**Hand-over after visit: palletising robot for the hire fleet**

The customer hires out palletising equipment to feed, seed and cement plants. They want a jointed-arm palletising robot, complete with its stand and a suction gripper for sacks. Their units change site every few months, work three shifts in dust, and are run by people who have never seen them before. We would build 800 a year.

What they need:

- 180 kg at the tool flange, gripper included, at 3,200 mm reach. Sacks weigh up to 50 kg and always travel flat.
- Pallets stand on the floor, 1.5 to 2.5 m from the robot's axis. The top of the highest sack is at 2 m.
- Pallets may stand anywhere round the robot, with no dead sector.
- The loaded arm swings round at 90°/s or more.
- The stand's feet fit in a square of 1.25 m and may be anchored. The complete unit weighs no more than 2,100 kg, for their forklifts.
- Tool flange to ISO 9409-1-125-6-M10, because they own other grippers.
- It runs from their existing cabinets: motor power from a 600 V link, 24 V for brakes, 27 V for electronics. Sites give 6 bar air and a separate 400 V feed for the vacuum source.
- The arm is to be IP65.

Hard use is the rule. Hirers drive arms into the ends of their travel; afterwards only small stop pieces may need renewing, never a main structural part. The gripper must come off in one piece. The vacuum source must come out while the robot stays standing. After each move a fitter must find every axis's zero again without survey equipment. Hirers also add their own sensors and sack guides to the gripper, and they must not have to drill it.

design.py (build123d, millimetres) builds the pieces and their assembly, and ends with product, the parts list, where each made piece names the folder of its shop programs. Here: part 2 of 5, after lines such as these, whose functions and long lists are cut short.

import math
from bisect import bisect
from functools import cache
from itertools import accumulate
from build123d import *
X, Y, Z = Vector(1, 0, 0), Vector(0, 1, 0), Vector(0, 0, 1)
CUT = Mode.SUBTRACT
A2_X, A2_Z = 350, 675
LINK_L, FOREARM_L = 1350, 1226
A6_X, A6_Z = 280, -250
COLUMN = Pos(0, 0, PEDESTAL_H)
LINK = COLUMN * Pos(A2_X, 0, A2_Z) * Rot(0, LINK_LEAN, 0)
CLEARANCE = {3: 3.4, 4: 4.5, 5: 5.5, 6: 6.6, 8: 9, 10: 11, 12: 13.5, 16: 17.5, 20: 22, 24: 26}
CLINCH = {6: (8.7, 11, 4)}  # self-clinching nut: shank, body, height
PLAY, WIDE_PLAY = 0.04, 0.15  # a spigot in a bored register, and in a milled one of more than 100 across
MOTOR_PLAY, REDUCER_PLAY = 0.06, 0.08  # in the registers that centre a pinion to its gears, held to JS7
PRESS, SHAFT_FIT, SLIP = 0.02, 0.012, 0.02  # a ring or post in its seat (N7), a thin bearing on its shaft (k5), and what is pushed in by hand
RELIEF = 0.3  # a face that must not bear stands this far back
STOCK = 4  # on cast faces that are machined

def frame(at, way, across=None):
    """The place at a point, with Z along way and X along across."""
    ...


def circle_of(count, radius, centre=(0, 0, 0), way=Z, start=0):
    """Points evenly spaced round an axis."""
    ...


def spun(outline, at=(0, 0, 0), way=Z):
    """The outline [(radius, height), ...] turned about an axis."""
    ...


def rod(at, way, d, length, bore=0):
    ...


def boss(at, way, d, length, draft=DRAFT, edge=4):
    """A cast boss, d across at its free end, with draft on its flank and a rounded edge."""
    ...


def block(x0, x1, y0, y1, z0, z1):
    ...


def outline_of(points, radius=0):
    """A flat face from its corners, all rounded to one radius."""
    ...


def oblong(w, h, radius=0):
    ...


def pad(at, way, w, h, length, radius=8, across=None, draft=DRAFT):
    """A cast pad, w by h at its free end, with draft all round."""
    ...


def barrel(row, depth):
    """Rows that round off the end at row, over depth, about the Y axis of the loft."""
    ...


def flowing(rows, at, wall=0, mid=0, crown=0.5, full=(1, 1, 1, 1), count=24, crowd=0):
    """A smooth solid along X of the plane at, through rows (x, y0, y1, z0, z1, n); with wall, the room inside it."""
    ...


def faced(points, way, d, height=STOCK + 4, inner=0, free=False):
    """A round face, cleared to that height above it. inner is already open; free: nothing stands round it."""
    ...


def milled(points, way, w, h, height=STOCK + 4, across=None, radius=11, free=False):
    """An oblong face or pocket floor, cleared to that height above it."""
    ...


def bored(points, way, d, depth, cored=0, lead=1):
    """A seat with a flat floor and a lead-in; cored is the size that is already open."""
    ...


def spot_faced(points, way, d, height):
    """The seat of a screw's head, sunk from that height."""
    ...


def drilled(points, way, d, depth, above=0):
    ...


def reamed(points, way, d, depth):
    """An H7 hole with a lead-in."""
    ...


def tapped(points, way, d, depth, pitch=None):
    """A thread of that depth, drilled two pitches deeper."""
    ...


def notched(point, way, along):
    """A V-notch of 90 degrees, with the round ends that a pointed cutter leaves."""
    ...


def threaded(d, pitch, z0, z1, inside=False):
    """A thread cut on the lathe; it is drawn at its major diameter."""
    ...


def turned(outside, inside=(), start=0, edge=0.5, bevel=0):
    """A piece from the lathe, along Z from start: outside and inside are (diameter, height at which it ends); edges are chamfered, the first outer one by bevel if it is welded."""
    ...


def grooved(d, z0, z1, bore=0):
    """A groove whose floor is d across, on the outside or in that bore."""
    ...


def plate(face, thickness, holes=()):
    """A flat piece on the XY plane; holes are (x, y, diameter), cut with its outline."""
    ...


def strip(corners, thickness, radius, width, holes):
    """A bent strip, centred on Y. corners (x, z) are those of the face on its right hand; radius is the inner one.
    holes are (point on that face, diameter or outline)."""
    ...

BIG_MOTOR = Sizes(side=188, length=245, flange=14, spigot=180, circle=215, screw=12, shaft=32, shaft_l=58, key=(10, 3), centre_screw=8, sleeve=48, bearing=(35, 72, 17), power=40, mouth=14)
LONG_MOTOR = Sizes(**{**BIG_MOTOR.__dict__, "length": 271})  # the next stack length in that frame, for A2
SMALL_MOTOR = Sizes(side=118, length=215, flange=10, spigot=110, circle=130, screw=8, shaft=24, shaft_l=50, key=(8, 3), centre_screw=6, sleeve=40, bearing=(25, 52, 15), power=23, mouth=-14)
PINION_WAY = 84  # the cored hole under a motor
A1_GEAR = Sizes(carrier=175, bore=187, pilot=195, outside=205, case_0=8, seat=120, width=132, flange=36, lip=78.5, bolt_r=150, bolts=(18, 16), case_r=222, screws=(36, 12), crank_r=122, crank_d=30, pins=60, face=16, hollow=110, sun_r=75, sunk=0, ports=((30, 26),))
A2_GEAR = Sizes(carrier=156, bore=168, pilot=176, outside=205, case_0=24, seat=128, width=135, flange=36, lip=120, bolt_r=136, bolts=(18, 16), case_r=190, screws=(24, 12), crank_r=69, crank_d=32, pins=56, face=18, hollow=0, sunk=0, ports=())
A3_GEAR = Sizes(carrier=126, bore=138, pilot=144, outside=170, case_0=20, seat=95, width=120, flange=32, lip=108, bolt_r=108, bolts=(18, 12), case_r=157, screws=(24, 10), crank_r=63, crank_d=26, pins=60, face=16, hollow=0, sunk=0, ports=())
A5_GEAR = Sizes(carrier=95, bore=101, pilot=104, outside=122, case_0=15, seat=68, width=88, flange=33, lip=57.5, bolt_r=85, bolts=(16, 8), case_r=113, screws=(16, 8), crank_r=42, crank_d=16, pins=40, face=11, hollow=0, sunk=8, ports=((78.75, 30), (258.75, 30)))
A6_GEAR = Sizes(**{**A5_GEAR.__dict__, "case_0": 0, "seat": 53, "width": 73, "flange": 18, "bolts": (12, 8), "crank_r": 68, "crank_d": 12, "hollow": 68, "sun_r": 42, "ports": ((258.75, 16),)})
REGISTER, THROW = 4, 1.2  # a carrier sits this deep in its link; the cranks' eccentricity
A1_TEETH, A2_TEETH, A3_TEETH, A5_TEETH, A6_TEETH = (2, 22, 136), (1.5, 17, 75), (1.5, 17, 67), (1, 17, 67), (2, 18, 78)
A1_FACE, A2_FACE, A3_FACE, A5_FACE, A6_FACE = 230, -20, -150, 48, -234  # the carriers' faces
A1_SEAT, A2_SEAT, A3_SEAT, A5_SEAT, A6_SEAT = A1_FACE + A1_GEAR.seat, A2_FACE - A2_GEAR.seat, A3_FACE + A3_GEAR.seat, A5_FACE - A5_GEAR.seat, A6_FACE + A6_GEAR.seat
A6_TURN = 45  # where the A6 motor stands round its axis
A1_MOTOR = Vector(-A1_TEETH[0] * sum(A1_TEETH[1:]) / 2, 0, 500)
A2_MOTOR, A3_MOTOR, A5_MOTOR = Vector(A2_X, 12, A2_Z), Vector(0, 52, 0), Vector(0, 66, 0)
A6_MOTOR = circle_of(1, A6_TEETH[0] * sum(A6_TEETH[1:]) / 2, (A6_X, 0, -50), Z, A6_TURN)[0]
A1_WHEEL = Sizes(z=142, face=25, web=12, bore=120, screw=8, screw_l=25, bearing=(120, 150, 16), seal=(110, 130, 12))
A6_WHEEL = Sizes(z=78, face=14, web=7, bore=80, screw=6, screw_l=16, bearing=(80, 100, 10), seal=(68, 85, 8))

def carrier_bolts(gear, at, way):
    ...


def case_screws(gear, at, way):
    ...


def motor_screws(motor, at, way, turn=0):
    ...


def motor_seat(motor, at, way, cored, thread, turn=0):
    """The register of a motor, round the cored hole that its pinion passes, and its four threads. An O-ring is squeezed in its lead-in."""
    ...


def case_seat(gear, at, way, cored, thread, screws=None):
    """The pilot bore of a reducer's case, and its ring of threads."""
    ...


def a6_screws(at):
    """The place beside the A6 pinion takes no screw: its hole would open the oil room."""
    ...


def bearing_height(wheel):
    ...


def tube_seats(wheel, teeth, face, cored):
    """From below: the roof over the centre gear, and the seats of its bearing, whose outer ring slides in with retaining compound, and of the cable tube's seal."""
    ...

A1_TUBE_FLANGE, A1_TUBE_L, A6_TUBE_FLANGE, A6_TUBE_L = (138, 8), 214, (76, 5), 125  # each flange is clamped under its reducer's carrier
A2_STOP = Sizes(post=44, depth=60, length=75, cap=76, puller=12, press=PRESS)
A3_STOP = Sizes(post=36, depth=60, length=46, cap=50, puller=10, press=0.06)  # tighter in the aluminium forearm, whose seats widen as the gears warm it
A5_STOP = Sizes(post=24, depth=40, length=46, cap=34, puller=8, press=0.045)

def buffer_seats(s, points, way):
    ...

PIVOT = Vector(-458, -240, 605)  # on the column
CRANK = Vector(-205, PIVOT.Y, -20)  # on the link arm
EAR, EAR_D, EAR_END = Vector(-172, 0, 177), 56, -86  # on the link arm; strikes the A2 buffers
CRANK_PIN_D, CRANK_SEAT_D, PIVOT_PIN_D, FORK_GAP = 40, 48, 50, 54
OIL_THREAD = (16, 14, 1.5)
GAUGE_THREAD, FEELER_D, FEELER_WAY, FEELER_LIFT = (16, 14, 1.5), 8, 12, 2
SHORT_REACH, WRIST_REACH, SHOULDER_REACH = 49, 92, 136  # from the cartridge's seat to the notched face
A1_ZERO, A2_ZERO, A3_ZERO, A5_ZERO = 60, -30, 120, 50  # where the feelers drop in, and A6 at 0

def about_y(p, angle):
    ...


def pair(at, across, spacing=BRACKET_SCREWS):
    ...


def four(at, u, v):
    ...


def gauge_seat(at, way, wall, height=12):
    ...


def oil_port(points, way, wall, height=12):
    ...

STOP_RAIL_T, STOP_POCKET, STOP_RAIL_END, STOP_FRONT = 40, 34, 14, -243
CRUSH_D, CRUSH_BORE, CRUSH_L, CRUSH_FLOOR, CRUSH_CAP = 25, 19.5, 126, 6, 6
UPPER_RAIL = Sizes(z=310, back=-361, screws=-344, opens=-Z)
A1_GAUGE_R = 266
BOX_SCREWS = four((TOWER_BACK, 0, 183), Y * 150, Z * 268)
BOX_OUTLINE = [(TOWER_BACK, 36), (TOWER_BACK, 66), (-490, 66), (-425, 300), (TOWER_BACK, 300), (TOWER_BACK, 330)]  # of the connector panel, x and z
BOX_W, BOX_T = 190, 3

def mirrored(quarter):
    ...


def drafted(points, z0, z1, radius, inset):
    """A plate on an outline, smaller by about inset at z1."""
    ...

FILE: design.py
def make_stop_cap():
    with BuildPart() as cap:
        add([rod((0, 0, 0), Z, CRUSH_D, CRUSH_CAP), rod((0, 0, 0), -Z, CRUSH_BORE + 0.5, 8)])
    return cap.part


PANEL_WAY = (Vector(BOX_OUTLINE[3][0], 0, BOX_OUTLINE[3][1]) - Vector(BOX_OUTLINE[2][0], 0, BOX_OUTLINE[2][1])).normalized()
PANEL_OUT = Vector(-PANEL_WAY.Z, 0, PANEL_WAY.X)
PANEL = frame(Vector(BOX_OUTLINE[2][0], 0, BOX_OUTLINE[2][1]) + PANEL_OUT * BOX_T, PANEL_OUT, -Y)  # its outer face; Y runs up the slope
X30_AT, X30_CUT, X30_SCREWS = Vector(0, 70, 0), (120, 82), (148, 70)  # Han 48B bulkhead housing
X31_AT, AIR_AT = Vector(40, 142, 0), Vector(-10, 142, 0)
EARTH_AT = Vector(-55, 170, 0)  # inside, the screw's head clamps the lugs of X30's earth and of the casting's; outside, a nut of its own takes the cell's strap. The faces are left bare


def on_panel(p):
    return (PANEL * Pos(p)).position


def x30_screws(z=0):
    return four(X30_AT + Z * z, X * X30_SCREWS[0], Y * X30_SCREWS[1])


def make_connector_panel():
    with BuildPart() as panel:
        strip(BOX_OUTLINE, BOX_T, BOX_T, BOX_W, [*((p, CLEARANCE[6]) for p in BOX_SCREWS), *((on_panel(p - Z * BOX_T), d) for p, d in ((X30_AT, oblong(*X30_CUT[::-1], 2)), (X31_AT, 20.5), (AIR_AT, 16.5)))])
        drilled([on_panel(p) for p in (*x30_screws(), EARTH_AT)], PANEL_OUT, CLINCH[6][0], BOX_T + 1)
    return panel.part


def make_panel_cheek():
    with BuildPart() as cheek:
        corners = BOX_OUTLINE[1:5]
        face = outline_of([(corners[0][0] - 0.5, corners[0][1]), corners[1], corners[2], (corners[3][0] - 0.5, corners[3][1])])
        plate(face.fillet_2d(BOX_T + 0.5, face.vertices().sort_by(Axis.X)[:2]), BOX_T)
    return cheek.part


def make_motor_socket():
    with BuildPart() as socket:
        add([pad((0, 0, 0), Z, 165, 90, 5, 4, draft=0), pad(Z * -16, Z, X30_CUT[0] - 2, X30_CUT[1] - 2, 44, 4, draft=0)])
        add(pad(Z * 12, Z, X30_CUT[0] - 10, X30_CUT[1] - 10, 20, 2, draft=0), mode=CUT)
        drilled(four(Z * 5, X * X30_SCREWS[0], Y * X30_SCREWS[1]), Z, CLEARANCE[6], 5)
    return socket.part


# ---------------------------------------------------------------- notched ring round A1
RING_D, RING_BOTTOM, NOTCH_TOP, NOTCH_W, RING_FLANGE = 480, 268, 303, 36, 18
NOSE_R, NOSE_W, RING_PARTING = 294, 50, 306  # to the middle of the nose's round end
RING_SCREWS = case_screws(A1_GEAR, (0, 0, 0), Z)
NOTCH_SCREWS = RING_SCREWS[3:-1:2]  # the ring is left whole beside its nose
RIM_SCREWS = [p for p in RING_SCREWS if p not in NOTCH_SCREWS]


def ring_casting():
    low, high, step, r, R = RING_BOTTOM - 3, A1_SEAT - 2, A1_SEAT - RING_FLANGE + 3, A1_GEAR.outside + 2, RING_D / 2
    with BuildPart() as ring:
        add(spun([(r + 1.5, low), (R - 1.5, low), (R, RING_PARTING), (R - 1, high), (R - 10, high), (R - 10.5, step), (r + 1, step), (r, RING_PARTING)]))
        add(drafted([(226, -46), (258, 1 - NOSE_W / 2), (NOSE_R, 1 - NOSE_W / 2), (NOSE_R, NOSE_W / 2 - 1), (258, NOSE_W / 2 - 1), (226, 46)], RING_PARTING, low, 3, 2.5) - rod(Z * 200, Z, 2 * R - 6, 200))
        add(boss((NOSE_R, 0, RING_PARTING), -Z, NOSE_W, RING_PARTING - low, edge=10))  # meets the A1 stop
        add([pad(p + Z * (low - 1), Z, 50, NOTCH_W, NOTCH_TOP - 1 - low, 3, p.normalized(), 4) for p in NOTCH_SCREWS], mode=CUT)
    return ring.part


def make_notched_ring():
    with BuildPart() as ring:
        add(ring_casting())
        bored([Z * (A1_SEAT - 2)], Z, 2 * A1_GEAR.case_r + 20.2, RING_FLANGE - 2, 2 * A1_GEAR.outside + 2)
        drilled([p + Z * (A1_SEAT - RING_FLANGE) for p in RING_SCREWS], Z, CLEARANCE[12], A1_SEAT - RING_FLANGE - RING_BOTTOM + 0.4)
        milled([(NOSE_R - 14, 0, RING_BOTTOM)], -Z, 92, 92, 6)
        spot_faced([p + Z * RING_BOTTOM for p in RIM_SCREWS], -Z, 22, 4)
        spot_faced([p + Z * NOTCH_TOP for p in NOTCH_SCREWS], -Z, 22, 3)
    return ring.part


# ---------------------------------------------------------------- rotating column
COLUMN_WALL, DECK_Z = 14, 436
CHEEK_ROWS = [(374, -195, 222, -195, 229, 2.1), (402, -183, 287, -165, 236, 2.3), (440, -165, 365, -105, 232, 2.7), (480, -145, 430, -42, 225, 3.2), (520, -122, 478, -24, 216, 3.6),
              (600, -75, 530, -23, 200, 4), (675, -20, 545, -23, 185, 4), (750, 55, 530, -23, 168, 4), (820, 170, 480, -23, 150, 4), (855, 265, 425, -23, 140, 4), (868, 325, 375, -23, 135, 4)]  # z, x, x, y, y
CHEEK_FORM = dict(at=Plane((0, 0, 0), Z, Y), crown=0.55, crowd=1)
OUTRIGGER_ROWS = [(-529, 590, 620, -62, 175, 6), (-518, 565, 645, -64, 175, 6), (-495, 543, 666, -66, 175, 6), (-458, 522, 674, -72, 175, 6), (-350, 452, 664, -112, 160, 6),
                  (-250, 392, 664, -142, 142, 6), (-150, 378, 674, -160, 130, 6), (-50, 378, 702, -165, 122, 6), (60, 384, 772, -135, 72, 6), (130, 400, 796, -118, 30, 6), (200, 420, 815, -100, 10, 6)]  # x, z, z, -y, -y
OUTRIGGER_FORM = dict(at=Plane.XZ, crowd=1)
A2_AXIS, RECESS_D, A2_RELIEF_D = Vector(A2_X, 0, A2_Z), 312, 2 * A2_GEAR.outside + 10
WINDOW = [(-322, 528), (-296, 600), (-72, 603), (-148, 484), (-210, 484)]
PIVOT_FACE, PIVOT_SEAT_L, PIVOT_CAP_Y = -186, 116, 48
RDC_TILT = 42
RDC_OUT = Vector(-math.sin(math.radians(RDC_TILT)), 0, -math.cos(math.radians(RDC_TILT)))
RDC_PAD = frame((-378, -30, 458), RDC_OUT, Y)
RDC_PAD_SIZE, RDC_SCREWS, RDC_ENTRY, RDC_ENTRY_D = (204, 124), four((0, 0, 0), X * 180, Y * 100), Vector(-62, 0, 0), 56
POST_AT = Vector(-255, 147, 632)
A2_BUFFER_TURNS = (32, 201.5)
A2_BUFFERS = [circle_of(1, 250, A2_AXIS + Y * -60, -Y, a)[0] for a in A2_BUFFER_TURNS]
CONDUIT_PAD = Vector(-40, -246, 378)
CONDUIT_FOOT = CONDUIT_PAD - Z * 5  # the bracket lies below the swing of the counterbalance's head and above the rail of the A1 stop
COLUMN_GAUGE, COLUMN_PLUG = circle_of(1, A1_GAUGE_R, Z * (UPPER_RAIL.z + STOP_RAIL_T + SHORT_REACH), Z, 180 - A1_ZERO)[0], Vector(30, -126, DECK_Z)
LINK_GAUGE = EAR + Vector(-15, -218, 4)
A2_NOTCH = A2_AXIS + about_y(LINK_GAUGE, A2_ZERO) + Y * SHOULDER_REACH
FLANGE_LUGS = [Vector(-246, -26, 372), Vector(172, -198, 367)]  # spare seats for a cable clamp
CABLE_PORT, CABLE_PORT_WAY, CABLE_PORT_D = Vector(250, 95, 620), Vector(-0.9, 0, -0.3).normalized(), 84  # the A2 motor's cables pass here
WELL_BACK, WELL_FRONT, PIVOT_CORE = -273, 23, 42


def on_rdc(p):
    return (RDC_PAD * Pos(p)).position


def prism(points, y0, y1, radius):
    """An outline in x and z, from y0 to y1."""
    return Solid.extrude(outline_of(points, radius).moved(Plane.XZ.offset(-y0).location), Y * (y1 - y0))


@cache
def column_skin():
    with BuildPart() as skin:
        add(flowing(CHEEK_ROWS, **CHEEK_FORM))
        add(flowing(OUTRIGGER_ROWS, **OUTRIGGER_FORM))
        add(spun([(0, A1_SEAT - STOCK), (RING_D / 2, A1_SEAT - STOCK), (RING_D / 2, 384), (RING_D / 2 - 10, 394), (150, 412), (0, 412)]))
        add(boss(A2_AXIS - Y * 160, Y, A2_RELIEF_D, 130), mode=CUT)
        add(boss(A2_AXIS + Y * 5, -Y, 2 * A2_GEAR.carrier + 36, 5 - A2_FACE + REGISTER + 3))
        add(boss(A2_AXIS, Y, RECESS_D + 36, 164, edge=6))  # the rim round the A2 motor
        add(boss((PIVOT.X, -120, PIVOT.Z), -Y, 104, -120 - PIVOT_FACE + 3))
        add(pad(on_rdc((0, 0, -40)), RDC_OUT, *RDC_PAD_SIZE, 40, 14, Y, draft=4))
        add(spun([(0, -30), (20, -30), (17, 0), (0, 0)], COLUMN_PLUG))
        add(pad(POST_AT - Y * 30, Y, 40, 52, 33, draft=5))
        add([boss(Vector(p.X, 40, p.Z), -Y, A2_STOP.cap - 4, 43 - p.Y) for p in A2_BUFFERS])
        lug = circle_of(1, 1, way=-Y, start=A2_BUFFER_TURNS[0])[0]
        add(pad(A2_AXIS + lug * 150 + Y * 12, lug, 66, 62, 100, 10, Y, draft=3))  # carries the front buffer
        add(boss(Vector(A2_NOTCH.X, -15, A2_NOTCH.Z), -Y, 28, -12 - A2_NOTCH.Y, 4, 2))
        add(pad((-450, 0, 652), -Y, 72, 54, 150, 12))  # the flat on the outrigger's end
        add([pad(p + Y * length, -Y, 30, 16, length, 5, draft=3) for p, length in zip(FLANGE_LUGS, (26, 56))])
        add(pad(CONDUIT_PAD + Y * 40, -Y, 70, 36, 43, draft=4))
        add(pad(COLUMN_GAUGE - Vector(0, 74, 19), Y, 40, 44, 94, draft=2))
    return skin.part


@cache
def column_room():
    with BuildPart() as room:
        add(flowing(OUTRIGGER_ROWS[2:-1], wall=COLUMN_WALL, **OUTRIGGER_FORM))
        add([block(-600, -440, -300, 300, 400, 800), block(-450, -412, -300, 300, PIVOT.Z, 800), rod((PIVOT.X, -300, PIVOT.Z), Y, 100, 600)], mode=CUT)  # round the pivot pin
        add(block(WELL_BACK - 20, 200, -300, -107, 300, 900), mode=CUT)
        add(flowing(CHEEK_ROWS[1:-2], wall=COLUMN_WALL, **CHEEK_FORM))
        add(pad(on_rdc((0, 0, -20)), RDC_OUT, 220, 140, 80, 14, Y, draft=0), mode=CUT)
        add(pad((WELL_BACK + 113, 2, 490), Z, 226, 218, 410, 30, draft=0))  # the A1 motor's well
        add(pad((WELL_FRONT - 63, 36, 600), Z, 126, 150, 300, 30, draft=0))
        add(prism([(WELL_BACK, 900), (WELL_BACK, 632), (WELL_FRONT, 648), (WELL_FRONT, 900)], -200, 0, 25))
        add(prism(WINDOW, 70, 215, 14))
        add(block(-600, 600, -300, 300, 300, DECK_Z), mode=CUT)
        add([rod(A2_AXIS - Y * 100, Y, RECESS_D + 2 * COLUMN_WALL + 8, 400), rod(A2_BUFFERS[1] - Y * 60, Y, 104, 136)], mode=CUT)
        add(rod(A2_AXIS + Y * (A2_FACE - REGISTER + COLUMN_WALL), -Y, A2_RELIEF_D + 2 * COLUMN_WALL, 80), mode=CUT)  # the wall behind the relief for the A2 reducer
        add(pad((A1_MOTOR.X, 0, 400), Z, 196, 196, A1_MOTOR.Z + 3 - 400, 20), mode=CUT)
        add(rod(on_rdc(RDC_ENTRY + Z * 20), -RDC_OUT, RDC_ENTRY_D, 70))
        add(rod(CABLE_PORT, CABLE_PORT_WAY, CABLE_PORT_D, 130))
        add([boss(A2_MOTOR + Y * 230, -Y, RECESS_D, 230 - 3, 1.5, 6), rod(A2_MOTOR + Y * 10, -Y, PINION_WAY, 90)])
        add(rod((PIVOT.X, -220, PIVOT.Z), Y, PIVOT_CORE, 325))
    return room.part


@cache
def gear_room(gear, wheel, face, tip, wide):
    """The cored room of a hollow axis's centre gear, and the way of its cable tube."""
    top = bearing_height(wheel) - 1.5
    return spun([(0, gear.seat - 20), (gear.pilot - 4, gear.seat - 20), (gear.pilot - 4, gear.width - 2), (wide, gear.width + 4), (wide - 1, top - 10), (tip + 5, top), (gear.hollow / 2 + 2, top), (gear.hollow / 2 + 2, top + 90), (0, top + 90)], face)


def column_gear_room():
    return gear_room(A1_GEAR, A1_WHEEL, (0, 0, A1_FACE), 138, 184) + rod((A1_MOTOR.X, 0, 358), Z, 62, 60) + pad((A1_MOTOR.X - 4, 0, 412), Z, 124, 154, 60, 30, draft=0) + rod(A1_MOTOR - Z * 40, Z, PINION_WAY, 50)


@cache
def column_casting():
    return column_skin() - column_room() - column_gear_room()


def make_column():
    seat, pivot = Z * A1_SEAT, Vector(PIVOT.X, PIVOT_FACE, PIVOT.Z)
    with BuildPart() as column:
        add(column_casting())
        faced([seat], -Z, RING_D + 6, inner=2 * A1_GEAR.pilot - 10, free=True)
        case_seat(A1_GEAR, seat, -Z, 2 * 182, 22)
        tube_seats(A1_WHEEL, A1_TEETH, Z * A1_FACE, A1_GEAR.hollow)
        milled([A1_MOTOR], Z, 204, 204, 4, radius=32)
        motor_seat(BIG_MOTOR, A1_MOTOR, Z, PINION_WAY, 19)
        tapped([COLUMN_PLUG], Z, *OIL_THREAD)
        drilled([COLUMN_PLUG], Z, 12, 42)
        faced([A2_AXIS + Y * (A2_FACE - REGISTER)], -Y, 2 * A2_GEAR.outside + 4, 9, PINION_WAY)
        bored([A2_AXIS + Y * (A2_FACE - REGISTER)], -Y, 2 * A2_GEAR.carrier + REDUCER_PLAY, REGISTER, PINION_WAY)
        drilled(carrier_bolts(A2_GEAR, A2_AXIS + Y * A2_FACE, Y), -Y, CLEARANCE[16], 42)
        faced([pivot], -Y, 116)
        bored([pivot], -Y, PIVOT_PIN_D, PIVOT_SEAT_L)  # the pin is drawn onto its floor
        faced(A2_BUFFERS, -Y, A2_STOP.cap + 6, 30)
        buffer_seats(A2_STOP, A2_BUFFERS, -Y)
        spot_faced([A2_NOTCH], -Y, 34, 12)
        notched(A2_NOTCH, -Y, A2_NOTCH - A2_AXIS)
        milled([CONDUIT_PAD], -Y, 90, 56)
        tapped(pair(CONDUIT_FOOT, X, CONDUIT_SCREWS), -Y, 8, 14)
        faced([A2_MOTOR], Y, 244, 9, PINION_WAY)
        motor_seat(LONG_MOTOR, A2_MOTOR, Y, PINION_WAY, 19)
        spot_faced(carrier_bolts(A2_GEAR, A2_MOTOR, Y), Y, 27, 8)
        faced([(PIVOT.X, PIVOT_CAP_Y, PIVOT.Z)], Y, 84, 42, PIVOT_CORE)
        milled([POST_AT], Y, 62, 74)
        tapped(pair(POST_AT, Z, 26), Y, 8, 14)
        milled([COLUMN_GAUGE + Vector(0, -16, 13)], Y, 70, 26, 40)  # its lower wall is the cartridge's seat
        tapped([COLUMN_GAUGE], Z, *GAUGE_THREAD)
        drilled([COLUMN_GAUGE], Z, FEELER_WAY, SHORT_REACH)
        tapped([on_rdc(p) for p in RDC_SCREWS], RDC_OUT, 6, 14)
        tapped(bracket_holes(UPPER_SEAT), Z, 8, 14)
    return column.part


# ---------------------------------------------------------------- resolver box and its board
RDC_BOX, RDC_WALL, RDC_FLOOR, LID_T, GASKET_T = (220, 140, 64), 6, 7, 3, 1.5
LID_SCREWS = four(Z * RDC_BOX[2], X * 202, Y * 122)
BOARD, BOARD_AT = (104, 112, 1.6), Vector(26, 0, 18)
BOARD_HOLES = four((0, 0, 0), X * 94, Y * 102)
ELBOW_AT, ELBOW_SCREWS = Vector(-RDC_BOX[0] / 2, 0, 31), 72
ELBOW_WAY = circle_of(1, 1, way=X, start=-RDC_TILT)[0]  # its outlet lies level


def rdc_skin():
    return pad(Z * (RDC_BOX[2] + 3), -Z, *RDC_BOX[:2], RDC_BOX[2] + 6, 10, draft=1.5)


def rdc_casting():
    w, h, depth = RDC_BOX
    with BuildPart() as box:
        add(pad(Z * (depth + 3), -Z, w - 2 * RDC_WALL, h - 2 * RDC_WALL, depth + 3 - RDC_FLOOR - 1, 6, draft=1.5))
        add([boss(Vector(p.X, p.Y, 0), Z, 16, depth + 4, 1.5, 0) for p in LID_SCREWS], mode=CUT)
        add([boss(Vector(BOARD_AT.X + p.X, p.Y, 0), Z, 10, BOARD_AT.Z + 2, 4, 0) for p in BOARD_HOLES], mode=CUT)
    return rdc_skin() - box.part


def make_rdc_box():
    w, h, depth = RDC_BOX
    with BuildPart() as box:
        add(rdc_casting())
        milled([(0, 0, 0)], -Z, w + 10, h + 10, 4, free=True)
        drilled(RDC_SCREWS, -Z, CLEARANCE[6], RDC_FLOOR + 3)
        bored([RDC_ENTRY], -Z, RDC_ENTRY_D, RDC_FLOOR + 2, lead=0)
        milled([Z * depth], Z, w + 10, h + 10, 4, free=True)
        tapped(LID_SCREWS, Z, 5, 14)
        spot_faced([p + Z * RDC_FLOOR for p in RDC_SCREWS], Z, 12, 2)
        spot_faced([BOARD_AT + p for p in BOARD_HOLES], Z, 12, 3)
        tapped([BOARD_AT + p for p in BOARD_HOLES], Z, 3, 8)
        milled([ELBOW_AT], -X, 160, 90, 4, free=True)
        bored([ELBOW_AT], -X, 40, RDC_WALL + 3, lead=0)
        tapped(pair(ELBOW_AT, X.cross(ELBOW_WAY), ELBOW_SCREWS), -X, 5, RDC_WALL + 2)
    return box.part


def make_rdc_lid():
    with BuildPart() as lid:
        plate(oblong(RDC_BOX[0] + 4, RDC_BOX[1] + 4, 11), LID_T, [(p.X, p.Y, CLEARANCE[5]) for p in LID_SCREWS])
    return lid.part


def make_rdc_gasket():
    with BuildPart() as gasket:
        w, h = RDC_BOX[0] / 2 - 5, RDC_BOX[1] / 2 - 5
        plate(oblong(RDC_BOX[0] + 2, RDC_BOX[1] + 2, 10) - outline_of(mirrored([(w, h - 20), (w - 20, h)])), GASKET_T, [(p.X, p.Y, CLEARANCE[5]) for p in LID_SCREWS])
    return gasket.part


def make_rdc_foot_gasket():
    with BuildPart() as gasket:
        plate(oblong(*RDC_PAD_SIZE, 14), GASKET_T, [(RDC_ENTRY.X, RDC_ENTRY.Y, RDC_ENTRY_D), *((p.X, p.Y, CLEARANCE[6]) for p in RDC_SCREWS)])
    return gasket.part


def make_rdc_board():
    with BuildPart() as board:
        plate(oblong(*BOARD[:2]), BOARD[2], [(p.X, p.Y, 3.2) for p in BOARD_HOLES])
    return board.part


GROMMET_HOLES = [(-6, -14, 15), (-10, 2, 12), (-4, 16, 12), (11, -14, 8), (5, 1, 8), (11, 14, 7), (18, 1, 7)]  # x, y and the cable's size
GROMMET_Z, GROMMET_T = -10, 8


def make_grommet():
    with BuildPart() as grommet:
        add(rod(Z * -GROMMET_T / 2, Z, RDC_ENTRY_D + 2, GROMMET_T))
        add([rod((x, y, -GROMMET_T), Z, d, 2 * GROMMET_T) for x, y, d in GROMMET_HOLES], mode=CUT)
    return grommet.part


CONDUIT_D, ELBOW_REACH, ELBOW_OUTLET, ELBOW_BEND = 48, 48, 60, 45
ELBOW_OUT = about_y(Z, ELBOW_BEND)  # leads the conduit round the outside of the lower accumulator's swing


def make_conduit_elbow():
    """Flange on the XY plane, outlet bent toward +X."""
    knee = Z * ELBOW_REACH
    with BuildPart() as elbow:
        add([pad((0, 0, 0), Z, 12, ELBOW_SCREWS + 12, 6, 5.5, draft=0), rod((0, 0, 0), Z, 54, ELBOW_REACH), rod(knee, ELBOW_OUT, 58, ELBOW_OUTLET), Solid.make_sphere(30, angle1=-90).moved(Pos(knee))])
        add([rod((0, 0, 0), Z, 40, ELBOW_REACH), rod(knee, ELBOW_OUT, CONDUIT_D, ELBOW_OUTLET), Solid.make_sphere(26, angle1=-90).moved(Pos(knee))], mode=CUT)
        drilled(pair(Z * 6, Y, ELBOW_SCREWS), Z, CLEARANCE[5], 6)
    return elbow.part


# ---------------------------------------------------------------- link arm
LINK_WALL, LINK_DISC_R, LINK_DISC_Y = 12, 205, -192
LINK_BACK = -197  # the disc's back, behind its threads
COVER_T = 18
LINK_SEAT = A2_SEAT - COVER_T
LINK_END = -74  # the mill takes 1,626 at most, so the foot's lower segment belongs to the A2 gear cover
LINK_ROWS = [(z, -inner, -outer, -half, half, 4) for z, half, inner, outer in (
    (-35, 196, -174, -335), (100, 188, -176, -388), (250, 164, -198, -404), (500, 137, -212, -405), (750, 124, -214, -392),
    (950, 124, -205, -365), (1150, 141, -180, -318), (LINK_L, 163, -158, -268))]
LINK_ROWS += barrel((LINK_L + 162, 160, 232, -163, 163, 4), -162)[::-1]
LINK_FORM = dict(at=Plane((0, 0, 0), Z, X), crown=0.2, full=(1, 0.3, 1, 0.3), count=32)
ELBOW = Vector(0, 0, LINK_L)
ELBOW_FLOOR, ELBOW_OPENING = -180, 248
ARCH, ARCH_D = Vector(10, 0, -75), 344  # the shell's lower opening
FORK_Y, FORK_D = -306, 108
FORK_THROAT, FORK_WEB = 58, [(-260, 0), (-85, 0), (-190, 150), (-260, 150)]  # a web ties the fork's two cheeks, from that far above the pin
VENT_Z = 900
LINK_PADS = [Vector(-35, -408, 175), Vector(0, -342, 1075)]  # hose brackets
KEEPER_SCREW, CRANK_PIN_L = Vector(0, 0, 36), 112
A2_SCREWS = case_screws(A2_GEAR, (0, 0, 0), Y)
LINK_DOWELS, LINK_PIN_DEPTH = [circle_of(1, A2_GEAR.case_r, Y * LINK_SEAT, Y, -a)[0] for a in (7.5, 172.5)], 14  # a round pin and a sword pin
CRANK_PIN_AT = Vector(CRANK.X, FORK_Y + 3, CRANK.Z)
FOREARM_GAUGE = Vector(123, -46, -192)
A3_NOTCH = ELBOW + about_y(FOREARM_GAUGE, A3_ZERO - 90) - Y * SHORT_REACH
STRETCHED_STOP, FOLDED_STOP = Vector(25, A3_NOTCH.Y, LINK_L - 212), Vector(28.5, A3_NOTCH.Y, LINK_L + 187.5)  # the A3 buffer meets their flanks
COVER_PLUGS = [Vector(x, LINK_DISC_Y - 1, -125) for x in (-50, 70)]

@cache
def link_skin():
    with BuildPart() as skin:
        add(boss((0, LINK_SEAT + STOCK, 0), -Y, 2 * LINK_DISC_R, LINK_SEAT + STOCK - LINK_BACK, edge=6))
        add(pad((0, -180, LINK_END), -Z, 500, 80, 200, draft=0), mode=CUT)
        add(flowing(LINK_ROWS, **LINK_FORM))
        add(boss(ELBOW + Y * -200, Y, 2 * A3_GEAR.carrier + 30, 200 + A3_FACE + REGISTER + 2))
        add(boss((CRANK.X, LINK_SEAT - 4, CRANK.Z), -Y, FORK_D - 8, LINK_SEAT - 4 - FORK_Y, 1.5, 10))
        add(pad((-90, -250, 24), -X, 96, 104, 112, 30, draft=5))  # the fork's root
        add(pad((-60, -196, 130), EAR - Vector(-60, 0, 130), 40, 54, 122, 12, Y, draft=4))
        add(boss(EAR - Y * 220, Y, EAR_D, 220 + EAR_END, 1.5))
        add(pad(STRETCHED_STOP - Y * 105, Y, 80, 58, 108, 6, draft=4))
        add(pad(FOLDED_STOP - Vector(0, 85, 52.5), Z, 72, 44, 66, 10, draft=5))
        add(pad(FOLDED_STOP - Y * 85, Y, 70, 20, 85, 3))
        add([pad(p + Y * 30, -Y, 76, 36, 33, 10, draft=10) for p in LINK_PADS])
        add([boss((0, -390, z), -Y, 26, 17.5, 15) for z in (430, 580)])  # spare clamp seats
    return skin.part


@cache
def link_openings():
    """What the core takes out at the two ends and the vent."""
    with BuildPart() as openings:
        add(rod(ARCH + Y * (LINK_DISC_Y - 6), -Y, ARCH_D, 280))
        add(rod((CRANK.X, LINK_SEAT, CRANK.Z), -Y, FORK_D + 4, 200), mode=CUT)
        add(pad((-290, CRANK.Y, CRANK.Z + FORK_THROAT - 80), X, FORK_GAP, 160, 190, 8, draft=0))
        add(rod(ELBOW + Y * (ELBOW_FLOOR - 3), -Y, ELBOW_OPENING, 190))
        add(rod(ELBOW + Vector(0, -215, -75), -Y, 150, 150))
        add(rod((0, -240, VENT_Z), Y, 50, 85))
    return openings.part


@cache
def link_room():
    with BuildPart() as room:
        add(flowing(LINK_ROWS, wall=LINK_WALL, **LINK_FORM))
        add(block(-300, 300, -500, 0, -100, 40), mode=CUT)
        add(block(-300, 300, -500, 0, LINK_L + 20, 1600), mode=CUT)
        add(rod((0, -100, 0), -Y, 2 * LINK_DISC_R + 10, 102), mode=CUT)
        add(prism(FORK_WEB, -500, 0, 0), mode=CUT)
        add(rod(ELBOW + Y * -100, -Y, 2 * A3_GEAR.carrier + 30, 85), mode=CUT)
        add([rod(p - Y * 5, Y, 70, 32) for p in LINK_PADS], mode=CUT)
    return room.part


@cache
def link_casting():
    return link_skin() - link_room() - link_openings()


def make_link_arm():
    with BuildPart() as link:
        add(link_casting())
        faced([Y * LINK_SEAT], Y, 2 * LINK_DISC_R + 6, 10, free=True)
        reamed(LINK_DOWELS, Y, 12, LINK_PIN_DEPTH)
        tapped([p + Y * LINK_SEAT for p in A2_SCREWS if p.Z > LINK_END + 15], Y, 12, 21)
        faced([ELBOW + Y * (A3_FACE + REGISTER)], Y, 2 * A3_GEAR.carrier + 40)
        bored([ELBOW + Y * (A3_FACE + REGISTER)], Y, 2 * A3_GEAR.carrier + WIDE_PLAY, REGISTER)
        drilled(carrier_bolts(A3_GEAR, ELBOW + Y * A3_FACE, Y), Y, CLEARANCE[12], 36)
        spot_faced(carrier_bolts(A3_GEAR, ELBOW + Y * ELBOW_FLOOR, Y), -Y, 22, 6)
        milled([STRETCHED_STOP], Y, 96, 74, 4)
        notched(A3_NOTCH, Y, A3_NOTCH - ELBOW)
        milled([CRANK_PIN_AT + Z * 12], -Y, 58, 90, 20)
        bored([CRANK_PIN_AT], -Y, CRANK_SEAT_D, CRANK_PIN_L + 1)
        tapped([CRANK_PIN_AT + KEEPER_SCREW], -Y, 8, 16)
        for p in LINK_PADS:
            milled([p], -Y, 100, 56)
            tapped(pair(p, X), -Y, 8, 14)
        gauge_seat(LINK_GAUGE, -Y, 50, 120)
        drilled([(LINK_GAUGE.X, EAR_END, LINK_GAUGE.Z)], Y, FEELER_WAY, EAR_END - LINK_GAUGE.Y - 48, 2)
    return link.part


def cover_casting():
    with BuildPart() as cover:
        add(boss(Y * (A2_SEAT + STOCK), -Y, 2 * LINK_DISC_R - 2, A2_SEAT + STOCK - LINK_DISC_Y + 2, 1.5, 6))
        add(pad((0, -230, LINK_END + 188), Y, 460, 382, 230 + LINK_SEAT - 3, draft=2), mode=CUT)
    return cover.part


def make_a2_gear_cover():
    with BuildPart() as cover:
        add(cover_casting())
        faced([Y * A2_SEAT], Y, 2 * LINK_DISC_R + 6, 7, free=True)
        bored([Y * A2_SEAT], Y, 2 * A2_GEAR.pilot + WIDE_PLAY, A2_GEAR.width - A2_GEAR.seat + 1)
        drilled([p + Y * A2_SEAT for p in A2_SCREWS if p.Z > LINK_END], Y, CLEARANCE[12], COVER_T + 4)
        tapped([p + Y * A2_SEAT for p in A2_SCREWS if p.Z < LINK_END], Y, 12, 39)
        milled([(0, LINK_SEAT, LINK_END + 143)], -Y, 430, 290, 4, free=True)
        reamed(LINK_DOWELS, -Y, 12, 11)
        oil_port(COVER_PLUGS, -Y, 40)
    return cover.part


# ---------------------------------------------------------------- forearm
FOREARM_WALL = 11
FOREARM_ROWS = [(-228, -56, 14, -10, 96, 5), (-206, -57, 24, -36, 138, 5), (-165, -57, 36, -78, 162, 5), (-120, -57, 44, -132, 170, 5), (-60, -57, 47, -167, 174, 5), (0, -57, 47, -175, 175, 5),
                (150, -62, 48, -156, 162, 5), (300, -105, 44, -132, 140, 5), (500, -135, 12, -112, 114, 5), (750, -160, -38, -100, 100, 5), (950, -165, -62, -102, 98, 5),
                (1100, -155, -42, -116, 110, 5), (FOREARM_L, -135, -24, -124, 124, 5), *barrel((FOREARM_L + 124, -110, -24, -124, 124, 5), -124)[::-1]]  # x, y, y, z, z
FOREARM_FORM = dict(at=Plane.XY, count=40)
TIP = Vector(FOREARM_L, 0, 0)
A3_BUFFER = Vector(-192, A3_SEAT - 11, 48)
A5_BUFFERS = [circle_of(1, 143, TIP + Y * A5_SEAT, -Y, a)[0] for a in (133, 186)]
WRIST_GAUGE = Vector(0, A5_SEAT + WRIST_REACH, -146)
A5_NOTCH = TIP + about_y(WRIST_GAUGE, A5_ZERO) - Y * WRIST_REACH
FOREARM_PLUGS = pair((0, 38, 0), Z, 236)
RIB_ROWS = [(70, 10, 51, -94, 94, 6), (280, 0, 51, -64, 64, 6), (470, -24, 27, -40, 40, 6), (660, -56, -29, -18, 18, 6)]  # runs out from the motor's pad
FOREARM_PAD, SPLITTER_PAD = Vector(660, -156, -55), Vector(290, -35, 148)
CONDUIT_SEATS = [Vector(560, -147, 32), Vector(1000, -167, 32)]
FOREARM_PORTS, PORT_D, CAP_H = [Vector(400, -115, 0), Vector(820, -163, 0), Vector(1160, -140, 0)], 64, 7  # capped core openings on the right side
PORT_SINK, PORT_BOSS_D, PORT_SHOULDER = 14, 80, 5  # a cap lies below the sloping skin, on a shoulder in a boss inside the wall


@cache
def forearm_skin():
    with BuildPart() as skin:
        add(flowing(FOREARM_ROWS, **FOREARM_FORM))
        add(rod(TIP + Vector(118, -101, 0), 2 * X - Y, 60, 10), mode=CUT)  # blunts the nose's edge
        add(flowing(RIB_ROWS, Plane.XY, count=12))
        add(boss(Y * -10, -Y, 2 * A3_GEAR.outside + 2, -10 - A3_SEAT + STOCK, 1.5))
        add(pad(Y * 10, Y, 196, 196, A3_MOTOR.Y + 3 - 10, 16, draft=8))
        add(boss(TIP - Y * 60, Y, 2 * A5_GEAR.outside + 6, 60 + A5_SEAT + 3, 1.5, 3))
        add(boss(A3_BUFFER + Y * 60, -Y, 62, 63, 2, 2))
        add([boss(Vector(p.X, -80, p.Z), Y, d, 83 + A5_SEAT, 6) for p, d in zip([*A5_BUFFERS, A5_NOTCH], (44, 44, 26))])
        add(prism([(60, -130), (215, -120), (135, -228), (92, -215)], -70, -44, 16))  # the zeroing ear
        add([pad((-158, -8, 130), Z, 34, 40, 62, 10, draft=6), boss((225, 10, 110), Z, 24, 58, 6)])  # lugs for a supplementary load
        add(pad(SPLITTER_PAD - Z * 40, Z, 64, 76, 40, 12, draft=8))
        add(pad(FOREARM_PAD + Y * 34, -Y, 36, 72, 37, 10, draft=6))
        add([boss(p + Y * 22, -Y, 36, 24, 10) for p in CONDUIT_SEATS])
    return skin.part


@cache
def forearm_room():
    with BuildPart() as room:
        add(flowing([(96, -58, 47, -164, 167, 5), *FOREARM_ROWS[6:-4]], wall=FOREARM_WALL, at=Plane.XY, count=32))
        add([rod(Y * -200, Y, 2 * A3_GEAR.outside + 16, 181), rod(Y * -30, Y, 2 * A3_GEAR.pilot + 14, 100)], mode=CUT)
        add([rod(TIP - Y * 56, Y, 2 * A5_GEAR.outside + 70, 100), *(rod(p - Y * 48, Y, 52, 60) for p in A5_BUFFERS)], mode=CUT)
        add([rod(p, Y, 44, 24) for p in CONDUIT_SEATS] + [pad(FOREARM_PAD, Y, 44, 80, 30), pad(SPLITTER_PAD, -Z, 70, 80, 28)], mode=CUT)
        add([rod(p - Y * PORT_SINK, Y, PORT_BOSS_D, PORT_SINK + CAP_H + PORT_SHOULDER) for p in FOREARM_PORTS], mode=CUT)
        add([rod(p + Y * 40, -Y, PORT_D - 8, 70) for p in FOREARM_PORTS])
        add(boss(Y * (A3_SEAT - 30), Y, 2 * A3_GEAR.pilot - 16, 30 - A3_SEAT + 22, 2, 12))
        add(prism([(-100, -60), (-150, -60), (-204, 6), (-204, 104), (-160, 144), (-50, 152), (-50, 96)], -18, 8, 14))  # cores out the heel
        add([rod(A3_BUFFER, Y, 62, 80), *(rod(p, -Y, 30, 40) for p in motor_screws(BIG_MOTOR, A3_MOTOR, Y))], mode=CUT)  # round the buffer's seat and the motor's threads
        add([rod(Y * 10, Y, PINION_WAY, 55), boss(TIP + Y * 10, -Y, 2 * A5_GEAR.pilot - 12, 47)])
    return room.part


@cache
def forearm_casting():
    return forearm_skin() - forearm_room()


def make_forearm():
    with BuildPart() as arm:
        add(forearm_casting())
        faced([Y * A3_SEAT], -Y, 2 * A3_GEAR.outside + 10, 16, 2 * A3_GEAR.pilot - 20)
        case_seat(A3_GEAR, Y * A3_SEAT, -Y, 2 * A3_GEAR.pilot - 20, 28)
        faced([A3_BUFFER], -Y, 70)
        buffer_seats(A3_STOP, [A3_BUFFER], -Y)
        milled([FOREARM_PAD], -Y, 56, 100)
        tapped(pair(FOREARM_PAD, Z), -Y, 8, 14)
        spot_faced(CONDUIT_SEATS, -Y, 40, 6)
        tapped(CONDUIT_SEATS, -Y, 8, 14)
        bored([p - Y * PORT_SINK for p in FOREARM_PORTS], -Y, PORT_D, PORT_SINK + CAP_H, PORT_D - 8, 0)
        milled([A3_MOTOR], Y, 210, 210, free=True)
        motor_seat(BIG_MOTOR, A3_MOTOR, Y, PINION_WAY, 29)
        oil_port(FOREARM_PLUGS, Y, 26)
        gauge_seat(FOREARM_GAUGE, Y, 28)
        faced([TIP + Y * A5_SEAT], Y, 2 * A5_GEAR.outside + 94, inner=2 * A5_GEAR.pilot - 14, free=True)
        case_seat(A5_GEAR, TIP + Y * A5_SEAT, Y, 0, 22)
        buffer_seats(A5_STOP, A5_BUFFERS, Y)
        notched(A5_NOTCH, Y, A5_NOTCH - TIP)
        tapped(pair(SPLITTER_PAD, Y, 44), Z, 8, 16)
    return arm.part


def make_sealing_cap():
    with BuildPart() as cap:
        add(spun([(0, 0), (PORT_D / 2 - 1, 0), (PORT_D / 2 + 0.45, -1), (PORT_D / 2 + 0.45, -CAP_H), (PORT_D / 2 - 2, -CAP_H), (PORT_D / 2 - 2, -2), (0, -2)]))
    return cap.part


# ---------------------------------------------------------------- wrist
A6_AXIS, A6_DECK = Vector(A6_X, 0, 0), -116
FLANGE_T, FLANGE_RIM, BRIM_D = A6_FACE - A6_Z, 1.5, 274  # the brim carries the A6 notch
A6_NOTCH = circle_of(1, 128, Z * (FLANGE_T - FLANGE_RIM), Z, -11.25)[0]
# One striker meets the lower A5 buffer and the other the upper; x and z
STRIKERS, STRIKER_END = ([(-34, -100), (50, -110), (26, -168), (-18, -168)], [(106, 7), (166, 12), (160, -44), (106, -40)]), A5_SEAT + 6
WEB_ROWS = [(-30, -104, 84, -110, -49, 5), (60, -150, 80, -119, -49, 5), (130, -172, 14, -125, -50, 5), (200, -178, -12, -126, -54, 4), (262, -178, -58, -125, -56, 4), (330, -176, -112, -112, -52, 3)]  # x, z, z, -y, -y
WRIST_PARTING = 70
WRIST_PAD, WRIST_SPLITTER = Vector(255, -132, -140), Vector(205, -98, -98)
TORQUE_ARM_AT, TORQUE_ARM_SCREWS = A6_AXIS + Z * WRIST_SPLITTER.Z, pair(Y * WRIST_SPLITTER.Y, Y)  # on the harness pad
WRIST_PLUG, A6_GAUGE = Vector(A6_X + 52, -45, A6_DECK - 8), A6_AXIS + A6_NOTCH + Z * (A6_Z + WRIST_REACH)


@cache
def swing_frame_skin():
    with BuildPart() as skin:
        add(flowing(WEB_ROWS, Plane.XZ, mid=-WRIST_PARTING, count=20))
        add(boss(Y * WRIST_PARTING, Y, 2 * A5_GEAR.outside - 4, 45, 2, 8))
        add(boss(Y * WRIST_PARTING, -Y, 2 * A5_GEAR.outside - 4, WRIST_PARTING - A5_FACE + REGISTER + 2, 3, 2))
        add(spun([(0, A6_SEAT - STOCK), (127, A6_SEAT - STOCK), (129, -150), (118, -138), (92, A6_DECK - 4), (60, A6_DECK), (0, A6_DECK)], A6_AXIS))
        add(Solid.make_loft([oblong(w, w, r).outer_wire().moved(Pos(A6_MOTOR.X, A6_MOTOR.Y, z) * Rot(0, 0, A6_TURN)) for w, r, z in ((60, 24, -168), (122, 14, -68), (122, 14, A6_MOTOR.Z + 3))], True))
        add(Solid.make_loft([oblong(w, h, 14).outer_wire().moved(frame((x, y, z), X)) for x, y, z, w, h in ((75, 78, -128, 56, 40), (150, 45, -148, 130, 54), (215, 10, -148, 190, 56))], True))  # gusset
        add(pad((238, -100, A6_SEAT + 4), Z, 170, 66, WRIST_SPLITTER.Z + 3 - A6_SEAT - 4, 12))  # carries the hose bracket and the harness
        add([prism(outline, STRIKER_END, WRIST_GAUGE.Y + 2, 10) - rod(Y * A5_SEAT, Y, 2 * A5_GEAR.outside + 8, 46 - A5_SEAT) for outline in STRIKERS])
        add(rod(A6_GAUGE + Z * 2, -Z, 30, A6_GAUGE.Z + 2 - A6_SEAT + STOCK))
    return skin.part


def swing_frame_recess():
    return boss(A5_MOTOR + Y * 80, -Y, 2 * A5_GEAR.bolt_r + 22, 75, 2, 3) + rod(A5_MOTOR + Y * 10, -Y, PINION_WAY, 50)


def swing_frame_pockets():
    """Lighten the web from its inner side, and the harness pad"""
    web = prism([(114, -56), (180, -56), (190, -32), (256, -80), (256, -112), (114, -112)], 30, 106, 8) + prism([(100, -100), (100, -140), (130, -154), (184, -156), (184, -100)], 66, 104, 12)
    return [web, prism(mirrored([(30, 16)]), -150, -88, 10).moved(Pos(195, 0, -136))]


def swing_frame_room():
    return gear_room(A6_GEAR, A6_WHEEL, (A6_X, 0, A6_FACE), 80, 88) + spun([(0, -115), (22, -115), (48, -22), (48, 20), (0, 20)], A6_MOTOR)


@cache
def swing_frame_casting():
    return swing_frame_skin() - swing_frame_recess() - swing_frame_room() - swing_frame_pockets()


def make_swing_frame():
    seat, register = A6_AXIS + Z * A6_SEAT, Y * (A5_FACE - REGISTER)
    with BuildPart() as wrist:
        add(swing_frame_casting())
        faced([seat], -Z, 292, inner=190, free=True)
        case_seat(A6_GEAR, seat, -Z, 174, 22, a6_screws(seat))
        tube_seats(A6_WHEEL, A6_TEETH, A6_AXIS + Z * A6_FACE, A6_GEAR.hollow)
        faced([A6_MOTOR], Z, 176, 12, 96)
        motor_seat(SMALL_MOTOR, A6_MOTOR, Z, 96, 17, A6_TURN)
        oil_port([WRIST_PLUG], Z, 22)
        milled([WRIST_SPLITTER + X * 30], Z, 190, 84)
        tapped(pair(WRIST_SPLITTER, X, 84) + [TORQUE_ARM_AT + p for p in TORQUE_ARM_SCREWS], Z, 6, 14)
        faced([register], -Y, 2 * A5_GEAR.outside + 4, 6, PINION_WAY)
        bored([register], -Y, 2 * A5_GEAR.carrier + REDUCER_PLAY, REGISTER, PINION_WAY)
        drilled(carrier_bolts(A5_GEAR, Y * A5_FACE, Y), -Y, CLEARANCE[8], 24)
        milled([WRIST_PAD], -Y, 56, 110)
        tapped(pair(WRIST_PAD, Z), -Y, 8, 14)
        faced([A5_MOTOR], Y, 2 * A5_GEAR.bolt_r + 18, 7, PINION_WAY)
        motor_seat(SMALL_MOTOR, A5_MOTOR, Y, PINION_WAY, 22)
        gauge_seat(WRIST_GAUGE, Y, WRIST_REACH - 4)
        gauge_seat(A6_GAUGE, Z, A6_GAUGE.Z - A6_SEAT + 1)
    return wrist.part


# ISO 9409-1-125-6-M10: a spigot of 160 h8, a pilot of 80 H7, six threads at 60 degrees on a circle of 125, and the dowel midway between two of them
FLANGE_SPIGOT, FLANGE_PILOT, PILOT_DEPTH, TOOL_CIRCLE = (159.97, 6), 80, 8, 125
TOOL_SCREWS, TOOL_DOWEL = circle_of(6, TOOL_CIRCLE / 2, start=30), X * TOOL_CIRCLE / 2
TOOL_PIN_DEPTH = 10  # beside a spigot or a round pin, the second locator is a sword pin


def make_tool_flange():
    with BuildPart() as flange:
        turned([FLANGE_SPIGOT, (BRIM_D, FLANGE_T - FLANGE_RIM), (2 * A6_GEAR.carrier - 2, FLANGE_T)], [(FLANGE_PILOT, PILOT_DEPTH), (60, FLANGE_T - A6_TUBE_FLANGE[1]), (A6_TUBE_FLANGE[0] + 0.2, FLANGE_T)])
        spot_faced(carrier_bolts(A6_GEAR, Z * 9, Z), -Z, 14, 9)
        drilled(carrier_bolts(A6_GEAR, Z * 9, Z), -Z, CLEARANCE[8], FLANGE_T - 8)
        tapped(TOOL_SCREWS, -Z, 10, FLANGE_T + 3)
        reamed([TOOL_DOWEL], -Z, 10, TOOL_PIN_DEPTH)
        notched(A6_NOTCH, Z, A6_NOTCH)
    return flange.part


# ---------------------------------------------------------------- counterbalance, along X from its pivot
# The pins stand 605 to 828 apart, and the piston has room for 590 to 835.
BORE, TUBE_OD, SPIGOT_D, ROD_D, ROD_L, PISTON_L, ROD_RING_Z = 60, 75, 70, 30, 370, 40, 34.5
EYE_D, EYE_W, TUBE_START, HEAD_X, HEAD = 126, 80, 112, 395, (50, 90, 270)
COLLAR_D, COLLAR_T, TUBE_PILOT, TUBE_PITCH, BORE_RELIEF = 122, 20, 10, 2, 16
WELD_BEVEL = 5  # at 45 degrees on the tube's end: a single-bevel MAG weld fills it all round and runs out onto the eye's face
TUBE_L = HEAD_X + TUBE_PILOT - TUBE_START
TUBE_SHOULDER = TUBE_L - TUBE_PILOT - RELIEF  # the tube bears on the head with its end only, and the gland with its flange only
COLLAR_THREAD = (TUBE_L - TUBE_PILOT - COLLAR_T - 6, TUBE_SHOULDER)  # M75 x 2
GLAND_T, GLAND_L, GLAND_D, GLAND_PILOT = 12, 22, 52, 5
ROD_SEAL, GUIDE_BUSH, WIPER = (40, 8), (34, 20), (38, 5)  # outside and width
PIVOT_BEARING, CRANK_BEARING = (PIVOT_PIN_D, 80, 40), (CRANK_PIN_D, 68, 38)  # SL04 5010 and SL04 5008
ROD_EYE, ROD_EYE_NECK, ROD_EYE_NECK_W, ROD_EYE_PLATE = (92, 44), 68, 44, 50
ROD_FLATS, FLATS_W, FLATS_AT = 27, 14, ROD_L - 47  # hold the rod while the eye and the piston are tightened to 100 kN, twice its greatest pull
HEAD_SCREWS = circle_of(4, 49, start=45)
ACCUMULATOR_Z, GALLERY_X, PLUG_Z = 108, HEAD_X + 24, HEAD[2] / 2 - 1
GAUGE_AT, VALVE_AT = Vector(GALLERY_X, -HEAD[1] / 2, 78), Vector(GALLERY_X, -HEAD[1] / 2, -62)
PIN_TO_PIN = (LINK * Pos(CRANK)).position - (COLUMN * Pos(PIVOT)).position
BARREL = COLUMN * Plane(PIVOT, PIN_TO_PIN, PIN_TO_PIN.cross(Y)).location
PISTON_ROD = BARREL * Pos(PIN_TO_PIN.length, 0, 0)


def eye_outline(d, neck, neck_w):
    with BuildSketch() as eye:
        Circle(d / 2)
        Rectangle(neck, neck_w, align=(Align.MIN, Align.CENTER))
        fillet(eye.vertices().filter_by(lambda v: 0 < v.X < neck - 1 and abs(abs(v.Y) - neck_w / 2) < 0.01), 15)
    return eye.sketch.face()


def make_cylinder_eye():
    with BuildPart() as eye:
        plate(eye_outline(EYE_D, TUBE_START + 3, EYE_W + 4), EYE_W)
        bored([Z * EYE_W], Z, PIVOT_BEARING[1] - PRESS, (EYE_W + PIVOT_BEARING[2]) / 2)
        bored([Z * (EYE_W - PIVOT_BEARING[2]) / 2], Z, 70, (EYE_W - PIVOT_BEARING[2]) / 2 + 1, lead=0)
        milled([(TUBE_START, 0, EYE_W / 2)], X, 96, 96, 5, free=True)
        drilled([(TUBE_START, 20, EYE_W / 2)], X, 6, 22)  # the dry side of the piston breathes here
        drilled([(TUBE_START - 18, EYE_W / 2 + 2, EYE_W / 2)], Y, 6, 26)
    return eye.part


def make_cylinder_tube():
    """Its only weld lies at the eye, where the bore is relieved and the piston's seal never comes; the collar is screwed on."""
    with BuildPart() as tube:
        turned([(TUBE_OD, TUBE_SHOULDER), (SPIGOT_D, TUBE_L)], [(BORE + 1, BORE_RELIEF), (BORE, TUBE_L)], edge=1, bevel=WELD_BEVEL)
        grooved(SPIGOT_D - 3, TUBE_L - 6.5, TUBE_L - 3.85)
        threaded(TUBE_OD, TUBE_PITCH, *COLLAR_THREAD)
    return tube.part


def make_cylinder_collar():
    with BuildPart() as collar:
        turned([(COLLAR_D, COLLAR_T)], [(TUBE_OD, COLLAR_T)])
        threaded(TUBE_OD, TUBE_PITCH, 0, COLLAR_T, inside=True)
        tapped([p + Z * COLLAR_T for p in HEAD_SCREWS], Z, 12, COLLAR_T + 4)
    return collar.part


def make_cylinder_head():
    t, w, h = HEAD
    back, front = X * HEAD_X, X * (HEAD_X + t)
    with BuildPart() as head:
        add(block(HEAD_X, HEAD_X + t, -w / 2, w / 2, -h / 2, h / 2))
        bored([back], -X, SPIGOT_D + PLAY, TUBE_PILOT)
        bored([back + X * TUBE_PILOT], -X, 46, 20, lead=0)
        bored([back + X * 30], -X, ROD_D + 1, t - 28, lead=0)
        drilled([back + Vector(0, p.X, p.Y) for p in HEAD_SCREWS], -X, CLEARANCE[12], t + 1)
        tapped(pair(back, Z, 2 * ACCUMULATOR_Z), -X, 18, 14, 1.5)
        drilled(pair(back, Z, 2 * ACCUMULATOR_Z), -X, 8, 24)
        bored([front], X, GLAND_D, GLAND_PILOT + RELIEF, lead=0.5)
        bored([front - X * (GLAND_PILOT + RELIEF)], X, ROD_SEAL[0], ROD_SEAL[1] - RELIEF, lead=0.5)
        for way in (Z, -Z):
            port = X * GALLERY_X + way * PLUG_Z
            spot_faced([port], way, 22, h / 2 - PLUG_Z)
            tapped([port], way, 12, 12, 1.5)
            drilled([port], way, 10.5, PLUG_Z - 21)
        tapped([GAUGE_AT, VALVE_AT], -Y, 12, 12, 1.5)
        drilled([GAUGE_AT, VALVE_AT], -Y, 5, w / 2)
    return head.part


def make_gland():
    with BuildPart() as gland:
        turned([(GLAND_D - PLAY, 0), (COLLAR_D, GLAND_T), (GLAND_D, GLAND_L)], [(GUIDE_BUSH[0], GUIDE_BUSH[1] - GLAND_PILOT), (ROD_D + 1, GLAND_L - WIPER[1]), (WIPER[0], GLAND_L)], -GLAND_PILOT, 0.3)
        drilled([p + Z * GLAND_T for p in HEAD_SCREWS], Z, CLEARANCE[12], GLAND_T + 1)
    return gland.part


def make_piston():
    with BuildPart() as piston:
        turned([(BORE - 0.1, PISTON_L)], [(32, 12), (CLEARANCE[20], PISTON_L - 8), (ROD_D + PLAY, PISTON_L)], edge=1)
        grooved(BORE - 10, 16, 24)
        grooved(ROD_D + 3, ROD_RING_Z, ROD_RING_Z + 2.65, ROD_D)
    return piston.part


ROD_LEAD = [(ROD_D / 2 - 0.5, 0), (ROD_D / 2, 2)]  # at each end, for its seals


def make_piston_rod():
    with BuildPart() as piston_rod:
        add(spun([(0, 0), *ROD_LEAD, *((r, ROD_L - z) for r, z in ROD_LEAD[::-1]), (0, ROD_L)]))
        tapped([(0, 0, 0)], -Z, 20, 34)
        tapped([Z * ROD_L], Z, 20, 34)
        for way in (X, -X):
            milled([way * ROD_FLATS / 2 + Z * FLATS_AT], way, 32, FLATS_W, (ROD_D - ROD_FLATS) / 2, Y, 4.5)
    return piston_rod.part


def make_rod_eye():
    d, w = ROD_EYE
    skin = (ROD_EYE_PLATE - w) / 2
    neck = (ROD_EYE_NECK, 0, ROD_EYE_PLATE / 2)
    with BuildPart() as eye:
        plate(eye_outline(d, ROD_EYE_NECK + 3, ROD_EYE_NECK_W), ROD_EYE_PLATE)
        milled([(10, 0, w + skin)], Z, 130, 100, skin + 1, free=True)
        bored([Z * (w + skin)], Z, CRANK_BEARING[1] - PRESS, (w + CRANK_BEARING[2]) / 2)  # the ring is pressed onto a shoulder
        bored([Z * (ROD_EYE_PLATE - CRANK_BEARING[2]) / 2], Z, 60, (ROD_EYE_PLATE - CRANK_BEARING[2]) / 2 + 1, lead=0)
        milled([(10, 0, skin)], -Z, 130, 100, skin + 1, free=True)
        milled([neck], X, 60, 60, 5, free=True)
        tapped([neck], X, 20, 23)
    return eye.part


SPACER_L = PIVOT_FACE - PIVOT.Y - PIVOT_BEARING[2] / 2
PIVOT_PIN_L, CAP_T = PIVOT_SEAT_L + SPACER_L + PIVOT_BEARING[2], (EYE_W - PIVOT_BEARING[2]) // 2 + 6
END_FLOAT, PIVOT_WASHER_T = 0.4, 14  # the cap bears on the pin's end, so its two screws take nothing of the pivot screw's pull
CRANK_BUSH_L = CRANK_PIN_AT.Y + CRANK_PIN_L + 1 - CRANK.Y - CRANK_BEARING[2] / 2


def make_pivot_pin():
    with BuildPart() as pin:
        turned([(PIVOT_PIN_D - 0.02, PIVOT_PIN_L)], edge=1)
        tapped([(0, 0, 0)], -Z, 16, 32)
        tapped(pair(Z * PIVOT_PIN_L, Y, 26), Z, 10, 22)
    return pin.part


def make_pivot_spacer():
    with BuildPart() as spacer:
        turned([(59, SPACER_L - END_FLOAT)], [(PIVOT_PIN_D + 0.1, SPACER_L - END_FLOAT)])
    return spacer.part


def make_bearing_cap():
    with BuildPart() as cap:
        turned([(59, CAP_T - 5), (EYE_D - 16, CAP_T)], edge=1)  # its brim keeps the eye on its bearing
        drilled(pair(Z * CAP_T, Y, 26), Z, CLEARANCE[10], CAP_T + 1)
    return cap.part


def make_pivot_washer():
    with BuildPart() as washer:
        turned([(76, PIVOT_WASHER_T)], [(CLEARANCE[16], PIVOT_WASHER_T)], edge=1)
    return washer.part


def make_crank_pin():
    """It slides in by hand; the keeper holds the bearing's inner ring between its shoulder and the bush."""
    with BuildPart() as pin:
        turned([(CRANK_PIN_D - SLIP, CRANK_BUSH_L - 1 + CRANK_BEARING[2]), (CRANK_SEAT_D - SLIP, CRANK_PIN_L)])
        tapped([Z * CRANK_PIN_L], Z, 8, 16)
    return pin.part


def make_crank_bush():
    with BuildPart() as bush:
        turned([(CRANK_SEAT_D - SLIP, CRANK_BUSH_L)], [(CRANK_PIN_D, CRANK_BUSH_L)])
    return bush.part


def make_pin_keeper():
    with BuildPart() as keeper:
        plate(oblong(26, KEEPER_SCREW.Z + 26, 10).moved(Pos(0, KEEPER_SCREW.Z / 2)), 6, [(0, y, CLEARANCE[8]) for y in (0, KEEPER_SCREW.Z)])
    return keeper.part


def make_accumulator():
    with BuildPart() as accumulator:
        with BuildSketch(Plane.XZ) as half:
            with BuildLine():
                Polyline((20, 22), (17, 20), (17, 0), (9, 0), (9, -12), (4, -12), (4, 26))
                ThreePointArc((4, 26), (43, 45), (57, 82))
                Line((57, 82), (57, 104))
                ThreePointArc((57, 104), (41, 143), (0, 160))
                Polyline((0, 160), (0, 182), (13, 182), (14, 164))
                ThreePointArc((14, 164), (48, 143), (62, 104))
                Line((62, 104), (62, 82))
                ThreePointArc((62, 82), (50, 45), (20, 22))
            make_face()
        revolve(half.sketch, Axis.Z)
    return accumulator.part


def make_wiper():
    r, (outside, width) = ROD_D / 2, WIPER
    with BuildPart() as wiper:
        add(spun([(r + 0.5, 0), (outside / 2, 0), (outside / 2, width), (r + 1.5, width), (r + 0.6, width + 2), (r - 0.5, width + 2), (r + 0.5, width - 1)]))
    return wiper.part


BELLOWS_L = PIN_TO_PIN.length - ROD_EYE_NECK - HEAD_X - HEAD[0] - GLAND_T
